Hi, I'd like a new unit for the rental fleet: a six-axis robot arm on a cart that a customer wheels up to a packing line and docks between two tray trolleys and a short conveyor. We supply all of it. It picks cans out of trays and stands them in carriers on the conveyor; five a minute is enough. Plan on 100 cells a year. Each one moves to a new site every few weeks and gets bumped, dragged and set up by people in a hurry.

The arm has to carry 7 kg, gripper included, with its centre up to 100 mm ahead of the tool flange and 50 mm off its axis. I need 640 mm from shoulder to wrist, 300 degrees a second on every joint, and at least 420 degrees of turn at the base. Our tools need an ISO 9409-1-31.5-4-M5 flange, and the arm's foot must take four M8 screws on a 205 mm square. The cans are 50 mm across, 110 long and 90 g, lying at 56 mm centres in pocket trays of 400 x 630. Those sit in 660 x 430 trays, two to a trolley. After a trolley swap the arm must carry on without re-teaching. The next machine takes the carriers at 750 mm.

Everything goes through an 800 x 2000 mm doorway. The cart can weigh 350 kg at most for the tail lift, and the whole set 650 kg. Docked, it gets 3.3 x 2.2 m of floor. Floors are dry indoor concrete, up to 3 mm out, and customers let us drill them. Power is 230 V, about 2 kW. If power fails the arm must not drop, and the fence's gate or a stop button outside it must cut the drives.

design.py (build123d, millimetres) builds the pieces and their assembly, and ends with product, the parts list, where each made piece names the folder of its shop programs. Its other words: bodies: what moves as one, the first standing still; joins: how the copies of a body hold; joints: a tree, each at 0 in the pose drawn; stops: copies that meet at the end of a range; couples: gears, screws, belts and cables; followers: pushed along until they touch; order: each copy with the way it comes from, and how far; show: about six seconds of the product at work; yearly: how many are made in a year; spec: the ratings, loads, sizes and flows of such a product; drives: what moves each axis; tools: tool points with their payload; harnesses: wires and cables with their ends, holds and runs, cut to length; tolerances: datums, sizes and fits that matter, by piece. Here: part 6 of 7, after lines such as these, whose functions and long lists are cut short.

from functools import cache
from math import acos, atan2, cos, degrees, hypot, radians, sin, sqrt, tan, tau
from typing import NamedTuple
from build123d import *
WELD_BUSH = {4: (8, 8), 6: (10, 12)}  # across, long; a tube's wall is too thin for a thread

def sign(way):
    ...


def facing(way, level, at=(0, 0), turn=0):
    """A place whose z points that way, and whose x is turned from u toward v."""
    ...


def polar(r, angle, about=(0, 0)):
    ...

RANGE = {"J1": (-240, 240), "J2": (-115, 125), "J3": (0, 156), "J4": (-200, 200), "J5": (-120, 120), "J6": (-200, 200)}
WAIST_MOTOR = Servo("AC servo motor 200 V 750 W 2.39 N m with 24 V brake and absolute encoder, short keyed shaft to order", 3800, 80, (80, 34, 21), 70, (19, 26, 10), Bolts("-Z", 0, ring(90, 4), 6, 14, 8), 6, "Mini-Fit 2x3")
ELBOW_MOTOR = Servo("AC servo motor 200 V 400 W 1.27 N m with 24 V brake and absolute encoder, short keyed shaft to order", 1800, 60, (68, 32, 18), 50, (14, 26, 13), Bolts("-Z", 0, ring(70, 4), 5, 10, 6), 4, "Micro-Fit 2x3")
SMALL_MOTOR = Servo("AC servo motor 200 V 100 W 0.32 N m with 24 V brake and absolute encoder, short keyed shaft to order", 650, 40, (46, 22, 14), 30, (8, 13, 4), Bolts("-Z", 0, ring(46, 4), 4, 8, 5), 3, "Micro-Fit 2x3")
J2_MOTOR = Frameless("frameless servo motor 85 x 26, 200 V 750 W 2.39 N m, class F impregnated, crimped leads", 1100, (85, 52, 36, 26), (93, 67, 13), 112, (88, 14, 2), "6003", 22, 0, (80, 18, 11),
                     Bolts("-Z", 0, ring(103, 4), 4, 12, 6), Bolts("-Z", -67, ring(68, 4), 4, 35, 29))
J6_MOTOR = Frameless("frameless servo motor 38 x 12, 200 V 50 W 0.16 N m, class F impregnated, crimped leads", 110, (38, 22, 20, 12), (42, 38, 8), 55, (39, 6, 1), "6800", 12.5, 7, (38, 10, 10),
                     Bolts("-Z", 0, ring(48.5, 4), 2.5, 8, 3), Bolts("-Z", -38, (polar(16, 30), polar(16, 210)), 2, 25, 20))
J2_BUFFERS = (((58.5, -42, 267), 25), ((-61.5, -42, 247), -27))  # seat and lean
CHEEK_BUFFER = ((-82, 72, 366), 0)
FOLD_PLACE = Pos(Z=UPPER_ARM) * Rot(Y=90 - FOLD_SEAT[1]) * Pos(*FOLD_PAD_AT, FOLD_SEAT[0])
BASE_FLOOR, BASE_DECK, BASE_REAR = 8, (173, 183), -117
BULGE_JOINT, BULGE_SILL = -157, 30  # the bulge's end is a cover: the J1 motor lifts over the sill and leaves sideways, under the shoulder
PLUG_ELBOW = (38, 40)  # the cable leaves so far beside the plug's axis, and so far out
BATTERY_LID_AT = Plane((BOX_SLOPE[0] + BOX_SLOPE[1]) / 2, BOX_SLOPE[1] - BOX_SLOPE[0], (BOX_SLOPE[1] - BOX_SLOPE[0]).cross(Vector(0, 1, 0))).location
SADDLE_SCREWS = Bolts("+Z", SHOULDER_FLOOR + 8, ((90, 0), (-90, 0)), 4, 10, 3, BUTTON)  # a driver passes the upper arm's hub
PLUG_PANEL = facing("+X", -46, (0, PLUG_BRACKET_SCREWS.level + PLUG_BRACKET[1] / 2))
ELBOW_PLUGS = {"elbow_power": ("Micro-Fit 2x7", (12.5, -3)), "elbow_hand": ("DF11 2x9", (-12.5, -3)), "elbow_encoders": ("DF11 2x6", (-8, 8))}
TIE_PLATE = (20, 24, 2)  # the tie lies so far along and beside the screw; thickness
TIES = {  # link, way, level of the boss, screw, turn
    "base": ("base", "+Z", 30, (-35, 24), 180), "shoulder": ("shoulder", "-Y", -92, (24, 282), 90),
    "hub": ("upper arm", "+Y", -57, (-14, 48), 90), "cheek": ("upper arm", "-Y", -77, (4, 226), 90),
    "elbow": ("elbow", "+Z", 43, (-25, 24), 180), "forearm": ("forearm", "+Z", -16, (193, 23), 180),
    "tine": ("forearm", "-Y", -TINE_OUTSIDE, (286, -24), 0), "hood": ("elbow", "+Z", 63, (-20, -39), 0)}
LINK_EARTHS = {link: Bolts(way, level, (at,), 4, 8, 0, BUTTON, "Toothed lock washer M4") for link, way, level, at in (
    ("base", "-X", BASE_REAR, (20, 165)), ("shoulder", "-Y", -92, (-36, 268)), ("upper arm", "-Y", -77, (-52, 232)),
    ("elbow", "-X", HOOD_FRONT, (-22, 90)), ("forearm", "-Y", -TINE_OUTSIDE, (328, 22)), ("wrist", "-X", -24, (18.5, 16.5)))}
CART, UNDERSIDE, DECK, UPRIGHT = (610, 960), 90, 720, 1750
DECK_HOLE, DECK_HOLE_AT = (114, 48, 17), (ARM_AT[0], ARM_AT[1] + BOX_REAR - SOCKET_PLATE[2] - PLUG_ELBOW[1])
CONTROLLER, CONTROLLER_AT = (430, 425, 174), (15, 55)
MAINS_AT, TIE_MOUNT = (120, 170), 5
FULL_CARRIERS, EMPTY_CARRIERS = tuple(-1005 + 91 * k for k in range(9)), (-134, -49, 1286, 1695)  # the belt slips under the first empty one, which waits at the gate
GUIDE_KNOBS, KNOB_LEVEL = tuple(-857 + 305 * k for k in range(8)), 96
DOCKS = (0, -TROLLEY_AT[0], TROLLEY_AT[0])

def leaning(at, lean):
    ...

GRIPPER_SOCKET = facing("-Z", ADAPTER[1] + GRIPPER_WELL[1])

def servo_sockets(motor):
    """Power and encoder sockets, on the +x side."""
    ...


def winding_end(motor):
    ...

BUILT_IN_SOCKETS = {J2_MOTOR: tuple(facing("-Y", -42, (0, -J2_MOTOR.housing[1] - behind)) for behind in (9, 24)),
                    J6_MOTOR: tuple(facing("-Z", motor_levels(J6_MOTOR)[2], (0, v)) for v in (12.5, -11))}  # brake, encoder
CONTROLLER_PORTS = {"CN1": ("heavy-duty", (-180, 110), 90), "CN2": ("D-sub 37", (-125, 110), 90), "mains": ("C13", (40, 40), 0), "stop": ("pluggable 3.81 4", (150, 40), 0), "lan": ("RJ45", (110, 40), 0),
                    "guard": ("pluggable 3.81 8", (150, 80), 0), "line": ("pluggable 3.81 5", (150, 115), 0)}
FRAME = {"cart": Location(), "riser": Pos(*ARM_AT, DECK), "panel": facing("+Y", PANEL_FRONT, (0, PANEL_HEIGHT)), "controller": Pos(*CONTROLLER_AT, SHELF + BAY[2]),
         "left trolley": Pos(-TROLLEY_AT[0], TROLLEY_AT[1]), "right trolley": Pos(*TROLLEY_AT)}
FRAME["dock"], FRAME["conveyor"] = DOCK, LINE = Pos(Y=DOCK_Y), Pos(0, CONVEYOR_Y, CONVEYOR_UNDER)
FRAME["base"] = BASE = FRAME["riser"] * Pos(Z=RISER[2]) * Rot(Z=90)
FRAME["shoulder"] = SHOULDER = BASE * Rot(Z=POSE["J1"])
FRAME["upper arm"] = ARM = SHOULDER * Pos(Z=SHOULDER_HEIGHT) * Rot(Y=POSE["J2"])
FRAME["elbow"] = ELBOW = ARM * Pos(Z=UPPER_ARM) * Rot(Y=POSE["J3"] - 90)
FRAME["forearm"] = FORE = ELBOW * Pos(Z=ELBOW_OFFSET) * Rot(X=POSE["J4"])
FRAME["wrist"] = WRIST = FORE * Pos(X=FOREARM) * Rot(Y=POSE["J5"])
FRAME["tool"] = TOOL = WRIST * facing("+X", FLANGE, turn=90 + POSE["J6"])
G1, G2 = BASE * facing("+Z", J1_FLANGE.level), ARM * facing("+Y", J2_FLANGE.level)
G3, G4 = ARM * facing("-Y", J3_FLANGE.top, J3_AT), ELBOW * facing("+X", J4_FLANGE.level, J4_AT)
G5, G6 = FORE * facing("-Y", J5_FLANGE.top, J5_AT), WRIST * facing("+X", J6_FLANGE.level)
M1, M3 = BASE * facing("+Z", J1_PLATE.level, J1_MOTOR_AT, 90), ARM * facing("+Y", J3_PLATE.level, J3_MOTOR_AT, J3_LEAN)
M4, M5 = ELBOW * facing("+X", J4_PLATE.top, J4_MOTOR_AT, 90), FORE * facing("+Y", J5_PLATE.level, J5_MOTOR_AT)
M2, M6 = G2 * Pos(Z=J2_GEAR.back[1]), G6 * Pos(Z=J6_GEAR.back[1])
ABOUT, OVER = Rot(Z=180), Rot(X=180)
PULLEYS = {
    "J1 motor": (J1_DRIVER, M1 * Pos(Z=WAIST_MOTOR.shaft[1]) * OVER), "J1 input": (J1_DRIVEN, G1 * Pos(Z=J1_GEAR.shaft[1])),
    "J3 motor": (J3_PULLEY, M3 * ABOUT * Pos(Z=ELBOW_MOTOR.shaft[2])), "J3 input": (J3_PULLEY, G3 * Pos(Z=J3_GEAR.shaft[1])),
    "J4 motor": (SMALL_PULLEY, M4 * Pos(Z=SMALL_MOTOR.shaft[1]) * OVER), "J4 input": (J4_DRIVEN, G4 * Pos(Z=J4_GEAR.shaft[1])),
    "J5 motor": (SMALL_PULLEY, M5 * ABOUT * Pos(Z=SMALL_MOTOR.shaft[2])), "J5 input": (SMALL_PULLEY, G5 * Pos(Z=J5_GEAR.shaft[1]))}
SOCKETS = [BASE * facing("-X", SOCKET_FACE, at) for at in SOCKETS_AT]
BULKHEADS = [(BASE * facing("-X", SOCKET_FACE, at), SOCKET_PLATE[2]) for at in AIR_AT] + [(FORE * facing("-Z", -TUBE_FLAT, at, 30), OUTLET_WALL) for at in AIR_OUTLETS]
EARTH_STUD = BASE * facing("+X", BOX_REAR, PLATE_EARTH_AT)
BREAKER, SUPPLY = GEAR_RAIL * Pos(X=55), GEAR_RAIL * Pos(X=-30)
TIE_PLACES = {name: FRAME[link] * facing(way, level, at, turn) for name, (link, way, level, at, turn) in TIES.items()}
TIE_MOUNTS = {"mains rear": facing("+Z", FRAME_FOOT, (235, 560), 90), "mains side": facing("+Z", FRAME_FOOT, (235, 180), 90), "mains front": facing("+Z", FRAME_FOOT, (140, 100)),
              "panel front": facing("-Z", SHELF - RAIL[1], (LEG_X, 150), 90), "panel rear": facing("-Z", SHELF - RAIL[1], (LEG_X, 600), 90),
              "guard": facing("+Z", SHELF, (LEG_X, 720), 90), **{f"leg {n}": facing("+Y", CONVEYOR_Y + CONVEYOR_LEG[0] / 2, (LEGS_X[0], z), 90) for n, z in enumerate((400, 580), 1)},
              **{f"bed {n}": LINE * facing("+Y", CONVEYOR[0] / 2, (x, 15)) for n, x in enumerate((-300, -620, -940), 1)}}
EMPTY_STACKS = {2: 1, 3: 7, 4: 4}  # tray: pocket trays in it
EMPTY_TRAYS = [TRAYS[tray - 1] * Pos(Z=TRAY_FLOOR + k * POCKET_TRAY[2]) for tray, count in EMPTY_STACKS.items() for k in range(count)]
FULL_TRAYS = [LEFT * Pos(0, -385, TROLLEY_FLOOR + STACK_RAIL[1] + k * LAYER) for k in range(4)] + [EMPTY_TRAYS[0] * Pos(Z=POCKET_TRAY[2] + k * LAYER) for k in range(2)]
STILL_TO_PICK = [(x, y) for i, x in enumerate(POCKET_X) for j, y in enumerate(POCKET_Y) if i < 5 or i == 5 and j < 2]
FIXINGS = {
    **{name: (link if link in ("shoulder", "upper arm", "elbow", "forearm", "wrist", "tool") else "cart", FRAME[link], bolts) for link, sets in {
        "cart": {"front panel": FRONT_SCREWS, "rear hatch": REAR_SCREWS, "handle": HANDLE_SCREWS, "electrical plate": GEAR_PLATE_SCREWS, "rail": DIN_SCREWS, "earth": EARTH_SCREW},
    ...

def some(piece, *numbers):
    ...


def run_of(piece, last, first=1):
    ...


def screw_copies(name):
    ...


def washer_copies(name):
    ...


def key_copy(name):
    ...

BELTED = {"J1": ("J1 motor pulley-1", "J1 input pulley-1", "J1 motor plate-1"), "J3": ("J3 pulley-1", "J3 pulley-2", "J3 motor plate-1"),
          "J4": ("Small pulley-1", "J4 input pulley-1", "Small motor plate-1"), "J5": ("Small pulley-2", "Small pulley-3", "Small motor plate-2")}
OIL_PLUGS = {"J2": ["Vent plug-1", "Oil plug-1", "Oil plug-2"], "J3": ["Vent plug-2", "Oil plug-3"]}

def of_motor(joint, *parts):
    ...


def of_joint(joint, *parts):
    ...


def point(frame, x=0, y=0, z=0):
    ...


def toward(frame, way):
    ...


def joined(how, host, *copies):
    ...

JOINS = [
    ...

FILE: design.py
    *joined("weld", "Rear leg-1", *some("Side rail", 1, 3), "Cross beam-4", "Side skin-1", "Rear skin-1"), *joined("weld", "Rear leg-2", *some("Side rail", 2, 4), "Cross beam-4", "Side skin-2", "Rear skin-1"),
    *joined("weld", "Cross beam-1", *some("Side rail", 1, 2), "Bay liner-1"), *joined("weld", "Front rail-1", "Bay liner-1"),
    *joined("weld", "Side rail-3", *some("Cross beam", 2, 3), "Deck-1", "Side skin-1"), *joined("weld", "Side rail-4", *some("Cross beam", 2, 3), "Deck-1", "Side skin-2"),
    *joined("weld", "Deck-1", *run_of("Brace", 2), *some("Cross beam", 2, 3)), *joined("weld", "Panel box-1", "Top bar-1", *run_of("Panel spacer", 4)),
    *joined("snap", "Panel box-1", "Touch panel-1"),  # its own four screw clamps draw it against the sheet
    *joined("snap", "DIN rail-1", "Breaker-1", "Power supply-1"), *joined("snap", "Rear skin-1", "Mains inlet-1"),
    *joined("glue", "Floor pan-1", *run_of("Tie mount", 3)), *joined("glue", "Side rail-2", *run_of("Tie mount", 6, 4)),
    *joined("glue", "Conveyor leg-1", *some("Tie mount", 7, 8)), *joined("glue", "Conveyor bed-1", *run_of("Tie mount", 11, 9)), *joined("weld", "Conveyor bed-1", *run_of("Conveyor end plate", 4)),
    *([f"Jack block-{n}", f"Conveyor end plate-{3 - n}", "weld"] for n in (1, 2)),
    *([f"Dock plate-{n}", host, "weld"] for n, host in enumerate(("Floor pan-1", *some("Trolley end sill", 2, 4)), 1)), *joined("press", "Riser-1", *run_of("Riser dowel", 2)),
    *joined("press", "Dock rail-1", *run_of("Dock magnet", 4)), *([f"Dock magnet-{n}", f"Dock plate-{(n + 3) // 2}", "magnet"] for n in range(1, 5)),
    *([f"Crimp insert-{n}", f"Panel socket-{n}", "snap"] for n in (1, 2)), *joined("press", "Connector box-1", *run_of("Threaded insert", 6)),
    *joined("press", "Electrical plate-1", *run_of("Clinch nut", 2)), *joined("press", "Connector plate-1", "Earth stud-1"),
    *(pair for tube, numbers in (("Post right-1", (1, 4)), ("Post left-1", (2, 3))) for size in WELD_BUSH for pair in joined("weld", tube, *some(f"Weld bush M{size}", *numbers))),
    *joined("weld", "Rear leg-1", *some("Weld bush M4", 6, 7)), *joined("weld", "Rear leg-2", *some("Weld bush M4", 5, 8)),
    *joined("weld", "Trolley end rail-1", *run_of("Weld bush M6", 8, 5)), *joined("weld", "Trolley end rail-3", *run_of("Weld bush M6", 12, 9)),
    *joined("snap", "Shoulder-1", "J1 guide tube-1"), *joined("snap", "Forearm-1", "J4 guide tube-1"),
    *([f"{joint} bearing inner-1", f"{joint} trunnion-1", "press"] for joint in ("J2", "J3", "J5")),
    *joined("glue", "Base-1", *run_of("Stop pad", 2)), *joined("press", "J6 encoder-1", "J6 tube mouth-1"), *joined("press", "Gripper adapter-1", "Wire grip-1"),
    *joined("press", "Tool flange-1", "Dowel-1"), *joined("glue", "Tool flange-1", "J6 guide tube-1"), *joined("glue", "Touch panel-1", "Touch screen-1"),
    *joined("weld", "Trolley floor-1", *run_of("Stack rail", 2)), *([f"Rail nose-{n}", f"Stack rail-{n}", "glue"] for n in (1, 2)),
    # Tube plugs grip by soft ribs, which are left off
    *([f"{plug}-{n}", f"{tube}-{(n + 1) // 2}", "press"] for plug, tube in (("Sill plug", "Trolley end sill"), ("Rail plug", "Trolley end rail")) for n in range(1, 5)),
    *([f"{tube} plug-{n}", f"{tube}-{(n + 1) // 2}", "press"] for tube in ("Tray rail", "Tray lip") for n in range(1, 9)), *([f"Stack rail plug-{n}", f"Stack rail-{n}", "press"] for n in (1, 2)),
    *([f"Trolley side skin-{n}", f"Trolley {rail}-{n + 2}", "weld"] for n in (1, 2) for rail in ("sill", "top rail")),
    *joined("weld", "Trolley end skin-1", *some("Trolley stile", 7, 10)), *joined("weld", "Trolley end skin-2", *some("Trolley stile", 9, 12)),
    *(pair for n in (1, 2) for pair in joined("weld", f"Conveyor leg-{n}", "Conveyor bed-1", f"Conveyor foot-{n}"))]
for joint in ("J2", "J6"):
    JOINS += joined("press", f"{joint} motor shaft-1", *run_of(f"{joint} rotor bearing inner", 2)) + joined("glue", f"{joint} motor shaft-1", *of_joint(joint, "rotor", "wave generator", "code disc"))
    JOINS += joined("glue", f"{joint} motor housing-1", f"{joint} stator-1") + joined("press", f"{joint} motor shield-1", *of_joint(joint, "rotor bearing outer", "shaft seal"))
for n in range(1, 5):
    trolley = (n + 1) // 2
    ends = (2 * trolley - 1, 2 * trolley)
    JOINS += joined("weld", f"Trolley sill-{n}", *some("Trolley end sill", *ends), *some("Wheel plate", *ends), *run_of("Trolley stile", 3 * n, 3 * n - 2))
    JOINS += joined("weld", f"Trolley top rail-{n}", *some("Trolley end rail", *ends), *run_of("Trolley stile", 3 * n, 3 * n - 2), f"Trolley top-{trolley}")
    JOINS += [[f"Tray rail-{n}", f"Trolley top-{trolley}", "weld"], [f"Trolley floor-{trolley}", f"Trolley end sill-{n}", "weld"]]
    JOINS += joined("weld", f"Tray rail-{n}", f"Tray lip-{n}", *run_of("Tray stop", 4 * n, 4 * n - 3))

# What only lies there, from the bottom up: the copies, and what they lie on
LOADED = [(["Stack board-1"], run_of("Stack rail", 2)), (some("Tray", 1, 2), some("Tray rail", 1, 2)), (some("Tray", 3, 4), some("Tray rail", 3, 4))]
pocket_trays = iter(run_of("Pocket tray", len(EMPTY_TRAYS + FULL_TRAYS)))
for tray, count in EMPTY_STACKS.items():
    for k in range(count):
        LOADED += [([next(pocket_trays)], LOADED[-1][0] if k else [f"Tray-{tray}"])]
for k, tray in enumerate(pocket_trays):
    LOADED += [([tray], {0: run_of("Stack rail", 2), 4: ["Pocket tray-1"]}.get(k, LOADED[-1][0]))]
    LOADED += [(run_of("Can row", 7 * k + 7, 7 * k + 1) if k < 5 else run_of("Violet can", len(STILL_TO_PICK)), [tray])]
LOADED += [(run_of("Carrier", len(FULL_CARRIERS + EMPTY_CARRIERS)), ["Conveyor belt-1"])] + [([f"Can-{n + 1}"], [f"Carrier-{n + 1}"]) for n in range(len(FULL_CARRIERS))]
JOINS += [[copy, host, "rests"] for copies, hosts in LOADED for copy in copies for host in hosts]


# ---------------------------------------------------------------- order of assembly

def put(copies, way=None, travel=60, frame=Location()):
    return {"put": [copies] if isinstance(copies, str) else copies, **({"from": toward(frame, way), "travel": travel} if way else {})}


def lead(copy, frame, *moves):
    """A piece that goes round a corner; the moves run from its place outward."""
    return {"put": [copy], "path": [toward(frame, move) for move in moves]}


def screw(name, travel=0):
    _, frame, bolts = FIXINGS[name]
    return put(screw_copies(name), bolts.way, travel or bolts.length + 2, frame)


def washer_and_screw(name):
    _, frame, bolts = FIXINGS[name]
    way = (-1, -0.02, 0) if name == "J4 plate" else bolts.way  # past the heads of the J3 bolts
    return [put(washer_copies(name), way, 140, frame), screw(name)]


def group(name, *steps):
    return {"group": name, "steps": list(steps)}


def reducer_parts(joint):
    return of_joint(joint, "circular spline", "flexspline", "wave generator", *["output seal"] * (joint == "J6"))


def key_step(name):
    return put(key_copy(name), "+X", 10, PULLEYS[name][1])


def belted_reducer(joint, frame, way):
    return [group(f"{joint} reducer", put(reducer_parts(joint)), key_step(f"{joint} input"), put(BELTED[joint][1], "-Z", 40, frame), screw(f"{joint} input pulley")), put(f"@{joint} reducer", way, 120, frame), screw(f"{joint} flange", 80)]


def belted_motor(joint, frame, *moves):
    """The J1 and J4 belts ring the harness: a new one goes on over its loose plugs, in the connector box or under the elbow's hood."""
    driver, _, plate = BELTED[joint]
    return [group(f"{joint} servo", put(of_motor(joint, "stator", "rotor", "brake", "encoder")), put(plate, "+Z", 40, frame), screw(f"{joint} motor"),
                  key_step(f"{joint} motor"), put(driver, "+Z", 40, frame), screw(f"{joint} motor pulley")),
            lead(f"@{joint} servo", frame, *moves), {"put": [f"{joint} belt-1"], "in_place": "threaded"}, *washer_and_screw(f"{joint} plate")]


def built_in_drive(joint, frame):
    """The front bearing is pressed into the shield by its outer ring, then onto the shaft by its inner ring, through the seal's seat."""
    front, rear = ([f"{joint} rotor bearing inner-{n}", f"{joint} rotor bearing outer-{n}"] for n in (1, 2))
    on_shield, on_flange = ([put("J2 circlip-1", "-Z", 20, frame), put("J2 shield O-ring-1", "+Z", 20, frame)], [put("J2 flange O-ring-1", "+Z", 40, frame)]) if joint == "J2" else ([], [])
    return [group(f"{joint} shield", put(f"{joint} motor shield-1"), put(front, "-Z", 30, frame), *on_shield),
            group(f"{joint} rotor", put(f"{joint} motor shaft-1"), put(f"{joint} rotor-1", "+Z", 90, frame), put(rear, "-Z", 60, frame), put(f"@{joint} shield", "+Z", 60, frame), put(f"{joint} shaft seal-1", "+Z", 40, frame)),
            group(f"{joint} drive", put(f"{joint} motor housing-1"), put(f"{joint} spring washer-1", "+Z", 70, frame), put(f"{joint} stator-1", "+Z", 70, frame),
                  put(f"@{joint} rotor", "+Z", 110, frame), *on_flange, put(reducer_parts(joint), "+Z", 50, frame), screw(f"{joint} motor"),
                  put(of_joint(joint, "brake", "brake hub", "brake disc"), "-Z", 50, frame), put(of_joint(joint, "encoder", "code disc"), "-Z", 40, frame), screw(f"{joint} brake")),
            put(f"@{joint} drive", "+Z", 170, frame), screw(f"{joint} flange")]


def far_bearing(joint, frame):
    """The bearing is pressed against the trunnion's lip on the bench; the two then slide into the cheek."""
    return [group(f"{joint} journal", put(f"{joint} trunnion-1"), put(of_joint(joint, "bearing inner", "bearing outer"), "+Y", 40, frame)), put(f"@{joint} journal", "-Y", 70, frame), screw(f"{joint} trunnion")]


def buffers(joint, frame, *seats):
    return [put(f"{joint} buffer-{n}", "+Z", 14, frame * leaning(*seat)) for n, seat in enumerate(seats, 1)]


def tie_plate(name, *moves):
    copy = f"Tie plate-{list(TIES).index(name) + 1}"
    return [lead(copy, FRAME[TIES[name][0]], *moves), screw(f"{name} tie")]


def handle(name, tube, n):
    return [group(name, put(tube), put(f"Handle bracket-{n}", "-X"), put(f"Handle bracket-{n + 1}", "+X")), put("@" + name, "-Y"), screw(name)]


def running_gear(vehicle):
    """0 is the cart, 1 and 2 the trolleys."""
    (castor, count), first, last = ("Castor", 4 * vehicle) if vehicle else ("Cart castor", 4), 4 * vehicle + 1, 4 * vehicle + 4
    return [put(run_of(f"{castor} fork", count, count - 3) + run_of(f"{castor} wheel", count, count - 3), "-Z", 30), put(run_of("Foot lock nut", last, first), "-Z", 30), put(run_of("Levelling foot", last, first), "-Z", 40)]


def trolley_steps(n, side, inside, outside):
    a, b = 2 * n - 1, 2 * n
    build, fit, fix = handle(f"{side} handle", f"Trolley handle-{n}", 2 * n + 1)
    return [build, group(f"{side} trolley", put(f"Trolley end sill-{a}"), put(some("Trolley sill", a, b), "+Z"), put(f"Trolley end sill-{b}", "+Z"), put(some("Wheel plate", a, b), "+Z"),
                         put(run_of("Trolley stile", 6 * n, 6 * n - 5), "+Z"), put(f"Trolley floor-{n}", "+Z", 600), *inside, put(some("Trolley top rail", a, b), "+Z"), put(some("Trolley end rail", a, b), "+Z"),
                         put(run_of("Weld bush M6", 4 * n + 4, 4 * n + 1), "-Y", 20), put(f"Trolley top-{n}", "+Z"), put(some("Tray rail", a, b), "+Z"),
                         put(some("Tray lip", a, b) + run_of("Tray stop", 8 * n, 8 * n - 7), "+Z"), put(f"Dock plate-{n + 1}", "+Y"), *outside,
                         *(put(some(plug, 2 * a - near, 2 * b - near), way, 20) for plug in ("Tray rail plug", "Tray lip plug") for near, way in ((1, "-Y"), (0, "+Y"))), *running_gear(n), fit, fix),
            put(f"@{side} trolley", "-Y", 1100)]


ORDER = [
    put("Floor pan-1"), put(["Post left-1", "Post right-1", *run_of("Rear leg", 2)], "+Z"), put(run_of("Front rail", 2), "-Y", 80), put(some("Side rail", 1, 3), "-X"), put(some("Side rail", 2, 4), "+X"),
    put(run_of("Cross beam", 4), "+Z"), put("Bay liner-1", "-Y", 560), put("Deck-1", "+Y", 1000), put(run_of("Brace", 2), (0, 1, 1)), put("Top bar-1", "+Z", 80), put("Dock plate-1", "+Y"),
    put(run_of("Weld bush M4", 4) + run_of("Weld bush M6", 4), "-Y", 20), put(run_of("Weld bush M4", 8, 5), "+Y", 20),
    group("panel box", put("Panel box-1"), put(run_of("Panel spacer", 4), "+Y")), put("@panel box", "-Y", 80), put("Rear skin-1", "+Y"), put("Side skin-1", "-X"), put("Side skin-2", "+X"),
    put("Post grommet-1", "+Y", 20), put("Panel grommet-1", "-Z", 20), put("Deck grommet-1", "+Z", 30),
    *running_gear(0), group("riser", put("Riser-1"), put(run_of("Riser dowel", 2), "+Z")), put("@riser", "+Z"), screw("riser"),
    put(["Mains inlet-1", "Guard socket-1", "Line socket-1"], "+Y"), put(run_of("Socket nut", 2), "-Y", 1000),
    {"put": some("Tie mount", 1, 2), "path": [[0, 0, 30], [0, -600, 0]]}, {"put": some("Tie mount", 4, 5), "path": [[0, 0, -20], [-60, 0, 0], [0, -650, 0]]}, {"put": ["Tie mount-6"], "path": [[0, 0, 20], [-60, 0, 0], [0, 300, 0]]},
    put(["Controller-1", "Controller panel-1", "Controller stop button-1"], "-Y", 520), screw("controller", 80),
    group("electrics", put("Electrical plate-1"), put(run_of("Clinch nut", 2), "+Y", 20), put("DIN rail-1", "-Y"), screw("rail"), put(["Breaker-1", "Power supply-1"], "-Y")),
    put("@electrics", "-Y", 250), screw("electrical plate"), *washer_and_screw("earth"), put("Tie mount-3", (0, -1, 1), 160),
    put(["Touch panel-1", "Touch screen-1"], "-Y"), put(["Stop button-1", "Pilot lamp-1"], "-Y"), put(["Stop button nut-1", "Pilot lamp nut-1"], "+Y"),

    put("Base-1", "+Z"), screw("base"), *tie_plate("base", (0, 0, 20), (45, -12, 0), (0, 0, 200)), *belted_reducer("J1", G1, "+Z"), *belted_motor("J1", M1, (0, 0, BULGE_SILL - BASE_FLOOR), (-120, 0, 0)),
    put([*run_of("Stop pad", 2), "Stop dog-1"], "+Z"), group("shoulder", put("Shoulder-1"), screw("J1 lug")),
    put("@shoulder", "+Z"), screw("J1 output"), put("J1 guide tube-1", "+Z", 120), *tie_plate("shoulder", (0, -40, 0)),
    group("upper arm", put("Upper arm-1"), *buffers("J3", ARM, CHEEK_BUFFER), put("J3 stop pad-1", "+Z", 20, ARM * FOLD_PLACE), screw("stop pad"),
          *tie_plate("hub", (0, 10, 0), (0, 0, -55), (0, 140, 0)), *tie_plate("cheek", (0, -40, 0))),
    put("@upper arm", "+Z", 220, ARM), *built_in_drive("J2", M2), *far_bearing("J2", ARM), put("J2 hub-1", "+Y", 60, ARM), screw("J2 output"), screw("J2 hub"),
    put("Elbow-1", (1, 0, 0.6), 180, ARM), *belted_reducer("J3", G3, "-Z"), screw("J3 output"), *far_bearing("J3", ARM), *belted_motor("J3", M3, (0, 0, 160)),
    put(OIL_PLUGS["J2"] + OIL_PLUGS["J3"], "+Y", 30, ARM),
    *belted_reducer("J4", G4, "+Z"), *belted_motor("J4", M4, (0, 0, -16), (0, 4, 0), (0, 0, -150)), *tie_plate("elbow", (0, 0, 70)), *tie_plate("hood", (0, 0, 50)),
    put("Forearm-1", "+X", 40, FORE), screw("J4 output"), put("J4 guide tube-1", "+X", 390, FORE), *tie_plate("forearm", (0, 0, 10), (30, -5, 0), (0, 0, 70)), put("Fork plate-1", "+X", 130, FORE), screw("fork plate"),
    put("Wrist-1", "+X", 120, FORE), *belted_reducer("J5", G5, "-Z"), screw("J5 output"), *far_bearing("J5", FORE), *belted_motor("J5", M5, (0, 0, 110)), *tie_plate("tine", (0, -30, 0)),
    *built_in_drive("J6", M6), put("Wrist tie bracket-1", "-X", 50, WRIST), screw("wrist tie"),
    group("tool flange", put("Tool flange-1"), put("Dowel-1", "+Z", 30, TOOL), put("J6 guide tube-1", "-Z", 20, TOOL)),  # the dowel is pressed in on the bench, not against the J6 bearing
    put("@tool flange", "+Z", 110, TOOL), screw("J6 output"), put("J6 tube mouth-1", "-Z", 30, TOOL), put("Gripper adapter-1", "+Z", 30, TOOL), screw("adapter"), put("Wire grip-1", "+Z", 30, TOOL),
    *(step for link in LINK_EARTHS for step in washer_and_screw(f"{link} earth")), put("Plug bracket-1", "+Z", 40, ELBOW), screw("plug bracket"),
    put(run_of("Board spacer", 8, 5), "-Y", 30, FORE), put("Hand board-1", "-Y", 30, FORE), screw("hand board"),
    put(some("Air bulkhead", 3, 4), "-Z", 30, FORE), put(some("Bulkhead nut", 3, 4), "+Z", 110, FORE),
    put(run_of("Board spacer", 4), "-X", 30, BASE), put("Encoder board-1", "-X", 30, BASE), screw("encoder board"),

    put("Valve lid-1", "+Z", 50, FORE), screw("valve lid"), put("Arm hatch-1", "-X", 20, ARM), screw("arm hatch"),
    group("connector box", put("Connector box-1"), put(run_of("Threaded insert", 4), "-X", 20, BASE), put(run_of("Threaded insert", 6, 5), "+Z", 20, BASE * BATTERY_LID_AT)),
    put("@connector box", "-X", 60, BASE), screw("connector box", 100), put("Battery lid-1", "+Z", 30, BASE * BATTERY_LID_AT), screw("battery lid"),
    group("connector plate", put("Connector plate-1"), put("Earth stud-1", "-X", 20, BASE), put("Earth lock washer-1", "+X", 20, BASE), put("Earth nut-1", "+X", 20, BASE),
          put(run_of("Panel socket", 2), "-X", 40, BASE), screw("receptacle 1"), screw("receptacle 2"), put(run_of("Crimp insert", 2), "+X", 30, BASE), put(run_of("Air bulkhead", 2), "-X", 60, BASE),
          put(run_of("Bulkhead nut", 2), "+X", 30, BASE)), put("@connector plate", "-X", 50, BASE), screw("connector plate"), put(run_of("Cable plug", 2), "-X", 40, BASE),
    put("Motor cover-1", "-Y", 30, BASE), screw("motor cover", 30), put("Motor lid-1", "-Y", 90, BASE), screw("motor lid", 25), lead("Saddle cover-1", SHOULDER, (0, 0, 4.5), (-220, 0, 91)),
    *(lead(copy, SHOULDER, (0, 0, 45), (3 * x, 0, 0)) for copy, (x, _) in zip(screw_copies("saddle"), SADDLE_SCREWS.spots)), *buffers("J2", SHOULDER, *J2_BUFFERS),
    put("Shoulder cover-1", "+Y", 40, ARM), screw("left shoulder cover"), put("Shoulder cover-2", "-Y", 40, ARM), screw("right shoulder cover"),
    put("Arm cover left-1", "+Y", 40, ARM), screw("left arm cover"), put("Arm cover right-1", "-Y", 40, ARM), screw("right arm cover"), put("Elbow hood-1", (-1, 0, 0.8), 80, ELBOW), screw("hood"),
    put("Forearm cover-1", "+Y", 40, FORE), screw("left forearm cover"), put("Forearm cover-2", "-Y", 40, FORE), screw("right forearm cover"), put("Wrist cap-1", "-X", 20, WRIST), screw("wrist cap"),
    put(["Gripper-1", "Gripper pinion-1", *run_of("Gripper jaw", 2)], "+Z", 50, TOOL), screw("gripper"), put("Finger-1", "+X", 30, TOOL), screw("finger 1"), put("Finger-2", "-X", 30, TOOL), screw("finger 2"),
    put("Panel back-1", "+Y", 40), screw("panel back", 40), put("Front panel-1", "-Y"), *washer_and_screw("front panel"),
    put("Rear hatch-1", "+Y"), *washer_and_screw("rear hatch"), *handle("handle", "Cart handle-1", 1),

    group("dock", put("Dock rail-1"), put(run_of("Dock pin", len(DOCKS)), "-Y", 20), put(run_of("Dock magnet", 4), "+Y", 20)), put("@dock", "+Y"), *washer_and_screw("dock"),
    group("conveyor", put("Conveyor bed-1"), put(run_of("Conveyor end plate", 4), "+Z"), put(run_of("Jack block", 2), "+Z", 80), put(run_of("Conveyor leg", 2), "-Z"), put(run_of("Conveyor foot", 2), "-Z"),
          put(run_of("Conveyor levelling foot", 8), "-Z", 40), put(run_of("Conveyor lock nut", 8), "+Z", 20),
          put(["Drive roller-1", "Drive axle-1"], "-X", 80), put(["Idler roller-1", "Idler axle-1"], "+X", 80), {"put": ["Conveyor belt-1"], "in_place": "threaded"},
          put(some("Roller nut", 1, 3), "+Y", 20), put(some("Roller nut", 2, 4), "-Y", 20), screw("take-up"), put(run_of("Jack lock nut", 2), "+X", 30),
          put("Guide strip-1", "+Z"), put(run_of("Guide knob", len(GUIDE_KNOBS)), "-Y", 20),
          put(["Stop gate-1", "Gate pin-1"], "+Y"), screw("stop gate"), put(run_of("Tie mount", 11, 7), "+Y", 20)),
    put("@conveyor", "+Y"), lead("Dock strap-1", DOCK, (0, -2, 2), (0, 0, 88), (-1200, 0, 0)), screw("strap"),
    {"put": washer_copies("strap foot"), "path": [[0, -8, 0], [0, 0, 100]]}, screw("strap foot"),
    *trolley_steps(1, "left", [put(run_of("Stack rail", 2), "+Z", 600)],
                   [put(run_of("Rail nose", 2), "-Y", 100), put(run_of("Stack rail plug", 2), "+Y", 30),
                    put(some("Sill plug", 1, 4) + some("Rail plug", 1, 4), "-X", 20), put(some("Sill plug", 2, 3) + some("Rail plug", 2, 3), "+X", 20)]),
    *trolley_steps(2, "right", [], [put("Trolley side skin-1", "-X"), put("Trolley side skin-2", "+X"), put("Trolley end skin-1", "-Y"), put("Trolley end skin-2", "+Y")])]
UNDER_THE_TOP = {"Stack board-1", *run_of("Pocket tray", len(EMPTY_TRAYS) + 4, len(EMPTY_TRAYS) + 1), *run_of("Can row", 28)}
ORDER += [{"put": copies, "path": [[0, 0, 30], [0, -1500, 0]]} if copies[0] in UNDER_THE_TOP else put(copies, "+Z", 70) for copies, _ in LOADED] + [put("Can-10", "+Y", 80, TOOL)]

# ---------------------------------------------------------------- wiring

# Nets of the connectors, from pin 1
ENCODER_IN = ["+5V", "GND", *(f"{joint}_{line}" for joint in RANGE for line in ("DP", "DN")), "SCREEN", "SCREEN"]
ENCODER_OUT = {joint: ["+5V", "GND", "VBAT", f"{joint}_DP", f"{joint}_DN", "SCREEN"] for joint in RANGE}
HAND_LINES = [*(f"IN{n}" for n in range(1, 9)), *(f"OUT{n}" for n in range(1, 7))]
HAND_IN, GRIPPER_OUT = ["+24V", "0V", *HAND_LINES, "OPEN", "CLOSE"], ["+24V_HAND", "0V", "OPEN", "CLOSE"]
CHANNELS = ("A_OUT", "A_IN", "B_OUT", "B_IN")
DRUM_CORES, GATE_CORES = [("BELT_24V", "brown", 1), ("BELT_0V", "blue", 1)], [("GATE_24V", "black", 0.4), ("GATE_0V", "grey", 0.4), ("CARRIER", "white", 0.01)]
MOTOR_WIRE = {"J1": (18, 4.8), "J2": (18, 4.8), "J3": (22, 2.6), "J4": (24, 0.8), "J5": (24, 0.8), "J6": (24, 0.8)}  # AWG, rated amps
COLOURS = ("red", "black", "orange", "blue", "white", "yellow", "violet", "grey", "brown", "green")
PAST_J4 = ("J5", "J6")
STATOR_PLUGS = {"J2": ("Mini-Fit 2x2", ARM * Pos(-52, -28, 45), "upper arm"), "J6": ("Micro-Fit 2x2", WRIST * facing("-X", -17, (-17.5, 17)), "wrist")}
AIR_COIL = [(116 + 4 * k, *polar(radius, 180 - 60 * k)) for k, radius in enumerate((14, 26, 33, 35, 35, 35, 35, 35, 33, 28))]  # the hoses' preformed turns about J4


def plug(copy, kind, place, **more):
    return {"on": copy, "by": kind, "at": point(place), "out": toward(place, "+Z"), "row": toward(place, "+X"), **more}


def breakout(frame, at, way, **more):
    return {"at": point(frame, *at), "along": toward(frame, way), **more}


def tied(name, bundle, on_edge=False):
    along, beside, thick = TIE_PLATE
    at = (along, beside + 5 + bundle / 2, 2 * thick) if on_edge else (along, beside, thick + bundle / 2)
    return {"tie": f"Tie plate-{list(TIES).index(name) + 1}", **breakout(TIE_PLACES[name], at, "+X")}


def mounted(name, bundle):
    return {"tie": f"Tie mount-{list(TIE_MOUNTS).index(name) + 1}", **breakout(TIE_MOUNTS[name], (0, 0, TIE_MOUNT + bundle / 2), "+X")}


def run(start, length, end, *stretches, **words):
    """Each stretch is a frame, and the points in it that the fitter leads the bundle through."""
    return {"via": [start, length, *(point(frame, *at) for frame, *spots in stretches for at in spots), end], **words}


def signals(nets, start, first, end, supply_amps):
    return [[net, f"{start}.{first + k}", f"{end}.{k + 1}", f"AWG26 flex {COLOURS[k % len(COLOURS)]}", supply_amps if k < 2 else 0.02] for k, net in enumerate(nets)]


def motor_cores(joint):
    gauge, amps = MOTOR_WIRE[joint]
    return [(f"{joint}_U", gauge, "red", amps), (f"{joint}_V", gauge, "white", amps), (f"{joint}_W", gauge, "black", amps), ("PE", gauge, "green-yellow", 0),
            (f"{joint}_BRAKE_24V", 26, "orange", 0.4), ("BRAKE_0V", 26, "grey", 0.4)]


def motor_pins(joint):
    """Where each of its cores ends. A built-in motor has one plug on its stator's leads and another on its brake."""
    if joint in BELTED:
        return pins(f"{joint}_power", 1, 6)
    return pins(f"{joint}_power", 1, 3) + ["arm_earth.1" if joint == "J2" else "J6_power.4"] + pins(f"{joint}_brake", 1, 2)


def pins(end, first, count=6):
    return [f"{end}.{first + k}" for k in range(count)]


def motor_wires(joint, starts, ends):
    return [[net, start, end, f"AWG{size} PTFE flex 600 V {colour}", load] for (net, size, colour, load), start, end in zip(motor_cores(joint), starts, ends)]


def earth_wire(start, end):
    return ["PE", start, end, "AWG18 PTFE flex green-yellow"]


def encoder_cable(n, joint):
    """Its sixth core is the screen's drain."""
    end, skip = ("elbow_encoders", 6 * PAST_J4.index(joint)) if joint in PAST_J4 else (f"{joint}_encoder", 0)
    cores = [[net, str(6 * (n % 3) + k), str(skip + k), colour, 0.08] for k, (net, colour) in enumerate(zip(ENCODER_OUT[joint], COLOURS), 1)]
    return {"kind": "6x0.08 screened twisted-pair robot cable", "d": 3.4, "from": f"encoders{n // 3 + 1}", "to": end, "cores": cores}


def encoder_pair(n, joint):
    """Across J4 only the data pair is screened, to keep it thin. The jacket of J6's ends in the forearm, as only loose cores take the wrist's bends."""
    cores = [[net, str(6 * n + k), str(k), colour, 0.02] for k, (net, colour) in enumerate(zip(ENCODER_OUT[joint], COLOURS), 1)][3:]
    return {"kind": "3x0.05 screened twisted-pair torsion robot cable", "d": 1.8, "from": "elbow_encoders", "to": "J6_jacket" if joint == "J6" else "J5_encoder", "cores": cores}


def elbow_plugs(way, mates):
    return {name: plug("Plug bracket-1", kind, ELBOW * PLUG_PANEL * facing(way, 0, at), mates=f"{mates}.{name}") for name, (kind, at) in ELBOW_PLUGS.items()}


def stator_plug(joint, way, mates, **more):
    kind, place, body = STATOR_PLUGS[joint]
    return {"by": kind, "at": point(place), "out": toward(place, way), "row": toward(place, "+X"), "body": body, "mates": mates, **more}


def port(name, **more):
    kind, at, turn = CONTROLLER_PORTS[name]
    return plug("Controller-1", kind, FRAME["controller"] * facing("+Y", CONTROLLER[1], at, turn), **more)


def lug(name, out, n=0):
    _, frame, bolts = FIXINGS[name]
    return {"on": screw_copies(name)[n], "by": f"ring M{bolts.size}", "at": point(frame * bolts.places[n]), "out": toward(frame, out), "row": toward(frame, bolts.way)}


def terminals(copy, unit, way, x=0, pitch=18):
    return plug(copy, "ferrule", unit * facing(way, sign(way) * 45, (x, 28)), pitch=pitch)


MOTOR_ENDS = {}
for joint, motor, frame in (("J1", WAIST_MOTOR, M1), ("J2", J2_MOTOR, M2), ("J3", ELBOW_MOTOR, M3 * ABOUT), ("J4", SMALL_MOTOR, M4), ("J5", SMALL_MOTOR, M5 * ABOUT), ("J6", J6_MOTOR, M6)):
    (power, signal), (brake, encoder), label = BUILT_IN_SOCKETS.get(motor) or servo_sockets(motor), of_motor(joint, "brake", "encoder"), {"keyed": "labelled with its axis"}
    MOTOR_ENDS[joint] = {f"{joint}_encoder": plug(encoder, "JST GH 6", frame * signal, **label)}
    if joint in BELTED:
        MOTOR_ENDS[joint] |= {f"{joint}_power": plug(brake, motor.plug, frame * power, **label)}
    else:
        MOTOR_ENDS[joint] |= {f"{joint}_power": stator_plug(joint, "+Z", f"{joint} stator leads.plug"), f"{joint}_brake": plug(brake, "JST GH 2", frame * power)}
CABINET, HOSE = FRAME["cart"], {"kind": "PU hose 6x4", "d": 6}
INLET_BACK = facing("-Y", CART[1] - 22, MAINS_AT)

# Supply rails
#   230 V 10 A: mains inlet, earth-leakage breaker, then the controller (2 kVA) and the 24 V supply
#   Earth: from the inlet to a screw of its own in the floor pan, from a second one to the controller, and by CN1 to the motors, the connector plate and each of the six castings
#   325 V bus inside the controller: six servo stages, by CN1 to the motors, rated / peak J1 and J2 4.8 / 14 A, J3 2.6 / 8 A, J4 to J6 0.8 / 2.5 A
#   24 V of the controller: six fused brake outputs by CN1; the hand output, fused 1.6 A, by CN2 to the hand board, whose 1 A fuse feeds the gripper; its J3 is for a user's sensors and valves
#   The controller's two conveyor outputs, fused 2 A, go by the line socket to the drum motor and the stop gate, whose sensor reports a carrier in place
#   5 V 1 A of the controller: by CN2 and the encoder board to the six encoders, each with its RS-485 pair in a screened cable; the board's 3.6 V cell keeps their turn counts
#   24 V 2.5 A of the DIN rail supply: touch panel and pilot lamp, by the panel harness; the panel talks to the controller by Ethernet
#   The stop button's two NC contacts go to the controller's two stop channels, which cut the servo power and drop the brakes; the fan is inside the controller
#   The guard socket brings out two more pairs of channels, for the fence's gate switch and a stop button outside it; with nothing plugged in the drives stay off
# Two 6 mm hoses lead from the base's couplings to those under the forearm, for a user's air hand; they take J4's turn in a coil
# The forearm's harness parts under the elbow's hood, and crosses J4 along its axis as loose fine wires; the earthed castings screen them
HARNESSES = [
    {"name": "Arm", "after": "Encoder board-1",

     "ends": {**MOTOR_ENDS["J1"], **MOTOR_ENDS["J2"], **MOTOR_ENDS["J3"], **MOTOR_ENDS["J4"], **elbow_plugs("+Z", "Forearm"),
              **{f"cn{n}": plug(f"Panel socket-{n}", "heavy-duty", place * facing("-Z", -18), drawn=f"Crimp insert-{n}", amps=10, keyed="coding pins") for n, place in enumerate(SOCKETS, 1)},
              **{f"air{n}": plug(f"Air bulkhead-{n}", "fitting", place * facing("-Z", -12)) for n, (place, _) in enumerate(BULKHEADS, 1)},
              "base_earth": lug("base earth", "+Y"), "shoulder_earth": lug("shoulder earth", "+Z"), "arm_earth": lug("upper arm earth", "-Z"),
              "elbow_earth": lug("elbow earth", "+Y"),
              "plate_earth": {"on": "Earth stud-1", "by": "ring M4", "at": point(EARTH_STUD, z=0.5), "out": [0, 0, -1], "row": toward(BASE, "+X")},
              "encoder_bus": {"board": "Encoder board-1", "ref": "J1"}, **{f"encoders{n}": {"board": "Encoder board-1", "ref": f"J{n + 1}", "keyed": "labelled with its axes"} for n in (1, 2)}},
     "holds": {"box": breakout(BASE, (-110, 0, 48), "+X"), "base": tied("base", 18), "shoulder": tied("shoulder", 18), "hub": tied("hub", 18), "branch": breakout(ARM, (2, -48, 105), "+Z", body="upper arm"),
               "cheek": tied("cheek", 15), "hood": tied("hood", 15), "coil": tied("forearm", 12, on_edge=True)},
     "runs": [run("cn1", 95, "box"), run("cn2", 95, "box"), run("air1", 88, "box"), run("air2", 88, "box"), run("cn2", 110, "encoder_bus"),
              run("encoders1", 130, "box", (BASE, (-165, 20, 85))), run("encoders2", 125, "box", (BASE, (-165, 2, 85))),
              run("cn1", 140, "base_earth", (BASE, (-150, 45, 105), (-134, 53, 150))), run("cn1", 90, "plate_earth", (BASE, (-165, 12, 72), (-190, 0, 70))),
              run("shoulder", 95, "shoulder_earth", (SHOULDER, (-18, -100, 325), (-36, -96, 312))), run("cheek", 80, "arm_earth", (ARM, (-34, -82, 208))),
              run("box", 58, "base"), run("box", 145, "J1_power", (BASE, (-60, -35, 49), (-10, -45, 49))), run("box", 150, "J1_encoder", (BASE, (-60, -35, 28), (-10, -55, 22))),
              run("base", 655, "shoulder", (BASE, *((*polar(56, 60 * k - 60), 48 + 10 * k) for k in range(5)), (-22, -22, 104), (0, 0, 140), (0, 0, 225)), (SHOULDER, (0, -22, 263), (0, -70, 264)), cover="braid"),
              run("shoulder", 400, "hub", (SHOULDER, (0, -105, 355)), (ARM, (0, -78, 0), (8, -49, 36)), cover="braid"), run("hub", 39, "branch"),
              run("branch", 130, "J2_power", (ARM, (-15, -48, 125), (-50, -42, 100))), run("branch", 125, "J2_brake", (ARM, (12, -30, 125), (5, -16, 95))), run("branch", 110, "J2_encoder", (ARM, (14, -38, 120), (5, -28, 90))),
              run("branch", 95, "J3_power", (ARM, (-12, -28, 116), (-32, -14, 100))), run("branch", 88, "J3_encoder", (ARM, (-14, -40, 122), (-34, -37, 104))),
              run("branch", 150, "cheek", (ARM, (-12, -62, 150), (-20, -84, 200))),
              run("cheek", 230, "hood", (ARM, (-5, -88, 300)), (ELBOW, (0, -66, 0), (14, -36, 16), (27, -27, 42), (22, -18, 66)), cover="braid"),
              run("hood", 90, "J4_power", (ELBOW, (-22, -22, 58), (-12, -12, 38))), run("hood", 90, "J4_encoder", (ELBOW, (-26, -22, 60), (-30, -10, 36))),
              run("hood", 90, "elbow_earth", (ELBOW, (-12, -5, 84), (15, 8, 90))), run("hood", 52, "elbow_power"), run("hood", 45, "elbow_hand"), run("hood", 45, "elbow_encoders"),
              run("hood", 670, "coil", (ELBOW, (-44, -35, 73), (-72, -32, 52), (-50, -24, 30), (0, -13, 42)), (FORE, (45, -7, -3), (100, -7, -3), *AIR_COIL)),
              run("coil", 65, "air3"), run("coil", 63, "air4")],
     "wires": [*(wire for n, joint in enumerate(RANGE) for wire in motor_wires(joint, pins("cn1", 6 * n + 1), pins("elbow_power", 6 * PAST_J4.index(joint) + 1) if joint in PAST_J4 else motor_pins(joint))),
               *signals(ENCODER_IN, "cn2", 1, "encoder_bus", 0.5), *signals(HAND_IN, "cn2", len(ENCODER_IN) + 1, "elbow_hand", 0.6),
               *map(earth_wire, pins("cn1", 37), ["base_earth.1", "plate_earth.1", "shoulder_earth.1", "elbow_earth.1", *pins("elbow_power", 13, 2)])],
     "cables": [*({**HOSE, "from": f"air{n}", "to": f"air{n + 2}"} for n in (1, 2)), *(encoder_cable(n, joint) for n, joint in enumerate(RANGE))]},
    {"name": "Forearm", "after": "Encoder board-1",
     "ends": {**elbow_plugs("-Z", "Arm"), **MOTOR_ENDS["J5"], **MOTOR_ENDS["J6"], "forearm_earth": lug("forearm earth", "-X"), "wrist_earth": lug("wrist earth", "-Y"),
              "gripper": plug("Gripper-1", "JST GH 4", TOOL * GRIPPER_SOCKET, fitted_in_place=True), "J6_jacket": breakout(FORE, (268, -47, 23), "+X", by="strip", body="forearm"),
              "hand_in": {"board": "Hand board-1", "ref": "J1"}, "hand_out": {"board": "Hand board-1", "ref": "J2"}},
     "holds": {"elbow": tied("elbow", 8), "forearm": tied("forearm", 8), "window": breakout(FORE, (200, -32, 0), "-Y", body="forearm"), "tine": tied("tine", 6),
               "wrist": {"tie": "Wrist tie bracket-1", **breakout(WRIST, (-23, -14, -12.5), "-X")}, "hand": {"by": "Wire grip-1", **breakout(TOOL, (0, 0, 2), "+Z")}},
     "runs": [run("elbow_power", 56, "elbow", (ELBOW, (-68, 8, 58))), run("elbow_hand", 54, "elbow", (ELBOW, (-64, -6, 58))), run("elbow_encoders", 68, "elbow", (ELBOW, (-68, -4, 64))),
              run("elbow", 238, "forearm", (FORE, (45, 3, 2), (107, 3, 2))),
              run("tine", 38, "forearm_earth"), run("wrist", 52, "wrist_earth"),
              run("forearm", 57, "J5_power"), run("forearm", 70, "J5_encoder"), run("forearm", 49, "window"), run("window", 32, "hand_in"),
              run("window", 95, "J6_jacket", (FORE, (205, -47, 15), (225, -47, 23))), run("J6_jacket", 46, "tine"), run("hand_out", 32, "tine"),
              run("tine", 118, "wrist", (FORE, (350, -50, 0)), (WRIST, (0, -38, 0), (-4, -24, -8))),
              run("wrist", 45, "J6_power", (WRIST, (-36, -17, 2))), run("wrist", 50, "J6_brake", (WRIST, (-34, -8, 2))), run("wrist", 39, "J6_encoder", (WRIST, (-34, -6, -12))),
              run("wrist", 158, "hand", (WRIST, (-37, -7, -6), (-22, 0, 0), (0, 0, 0), (75, 0, 0)), cover="sleeve"), run("hand", 72, "gripper", (TOOL, (0, 0, 12), (8, 0, 18), (0, 8, 20), (-7, 0, 21)))],
     "wires": [*(wire for n, joint in enumerate(PAST_J4) for wire in motor_wires(joint, pins("elbow_power", 6 * n + 1), motor_pins(joint))),
               *(wire for n, joint in enumerate(PAST_J4) for wire in signals(ENCODER_OUT[joint][:3], "elbow_encoders", 6 * n + 1, f"{joint}_encoder", 0.08)),
               *map(earth_wire, pins("elbow_power", 13), ["forearm_earth.1", "wrist_earth.1"]), *signals(HAND_IN, "elbow_hand", 1, "hand_in", 0.6),
               *signals(ENCODER_OUT["J6"], "J6_jacket", 1, "J6_encoder", 0.08)[3:], *signals(GRIPPER_OUT, "hand_out", 1, "gripper", 0.5)],
     "cables": [encoder_pair(n, joint) for n, joint in enumerate(PAST_J4)]},
    *({"name": f"{joint} stator leads", "after": screw_copies(f"{joint} flange")[0],
       "ends": {"winding": plug(f"{joint} stator-1", "lead", frame * winding_end(motor), pitch=pitch), "plug": stator_plug(joint, "-Z", f"{harness}.{joint}_power", fitted_in_place=True)},
       "runs": [run("winding", length, "plug", *way)], "wires": motor_wires(joint, pins("winding", 1, cores), pins("plug", 1))}
      for joint, harness, motor, frame, cores, pitch, length, *way in (("J2", "Arm", J2_MOTOR, M2, 3, 1.9, 70, (M2, (-44, 0, -64)), (ARM, (-52, -24, 10))),
                                                                       ("J6", "Forearm", J6_MOTOR, M6, 4, 1.1, 45, (M6, (0, 21, -36)), (WRIST, (6, -8, 25))))),
    *({"name": name, "ends": {"controller": port(f"CN{n}", amps=10),
                              "arm": plug(f"Panel socket-{n}", "heavy-duty", SOCKETS[n - 1] * facing("+Y", PLUG_ELBOW[0], (0, PLUG_ELBOW[1])), drawn=f"Cable plug-{n}", amps=10, keyed="coding pins")},
       "runs": [run("arm", 790, "controller", (CABINET, (x, DECK_HOLE_AT[1], 715), (x, 380, 625), (x, 570, 655), (x, 690, 575), (x, 610, 495)))],
       "cables": [{"kind": kind, "d": d, "from": "controller", "to": "arm", "amps": amps}]}
      for n, name, kind, d, amps, x in ((1, "Motor cable", "42x0.75 screened motor cable", 17, 4.8, -166), (2, "Signal cable", "34x0.14 screened twisted-pair cable", 11, 0.6, -114))),
    {"name": "Mains", "after": "Tie mount-3",
     "ends": {"inlet": plug("Mains inlet-1", "spade 6.3", INLET_BACK, pitch=11), "line": terminals("Breaker-1", BREAKER, "+Y"), "load": terminals("Breaker-1", BREAKER, "-Y"),
              "supply": terminals("Power supply-1", SUPPLY, "-Y", 20, 8), "controller": port("mains"),
              "earth": lug("earth", "+X"), "bond": lug("earth", "+X", 1)},
     "holds": {name: mounted("mains " + name, 10) for name in ("rear", "side", "front")},
     "runs": [run("inlet", 410, "rear", cover="sleeve"), run("controller", 585, "rear", (CABINET, (120, 660, 380), (220, 680, 160)), cover="sleeve"),
              run("rear", 395, "side", cover="sleeve"), run("side", 145, "front", (CABINET, (210, 120, 112)), cover="sleeve"), run("front", 285, "line", (CABINET, (100, 115, 180), (88, 150, 305))),
              run("front", 150, "load", (CABINET, (70, 140, 135))), run("front", 75, "earth"), run("front", 82, "bond"), run("load", 110, "supply", (CABINET, (22, 160, 145)))],
     "wires": [["L", "inlet.1", "line.1", "1.5 mm2 brown", 9], ["PE", "inlet.2", "earth.1", "1.5 mm2 green-yellow"], ["N", "inlet.3", "line.2", "1.5 mm2 blue", 9],
               ["L1", "load.1", "controller.1", "1.5 mm2 brown", 8.7], ["N1", "load.2", "controller.2", "1.5 mm2 blue", 8.7], ["PE", "bond.1", "controller.3", "1.5 mm2 green-yellow"],
               ["L1", "load.1", "supply.1", "1.5 mm2 brown", 0.3], ["N1", "load.2", "supply.2", "1.5 mm2 blue", 0.3]]},
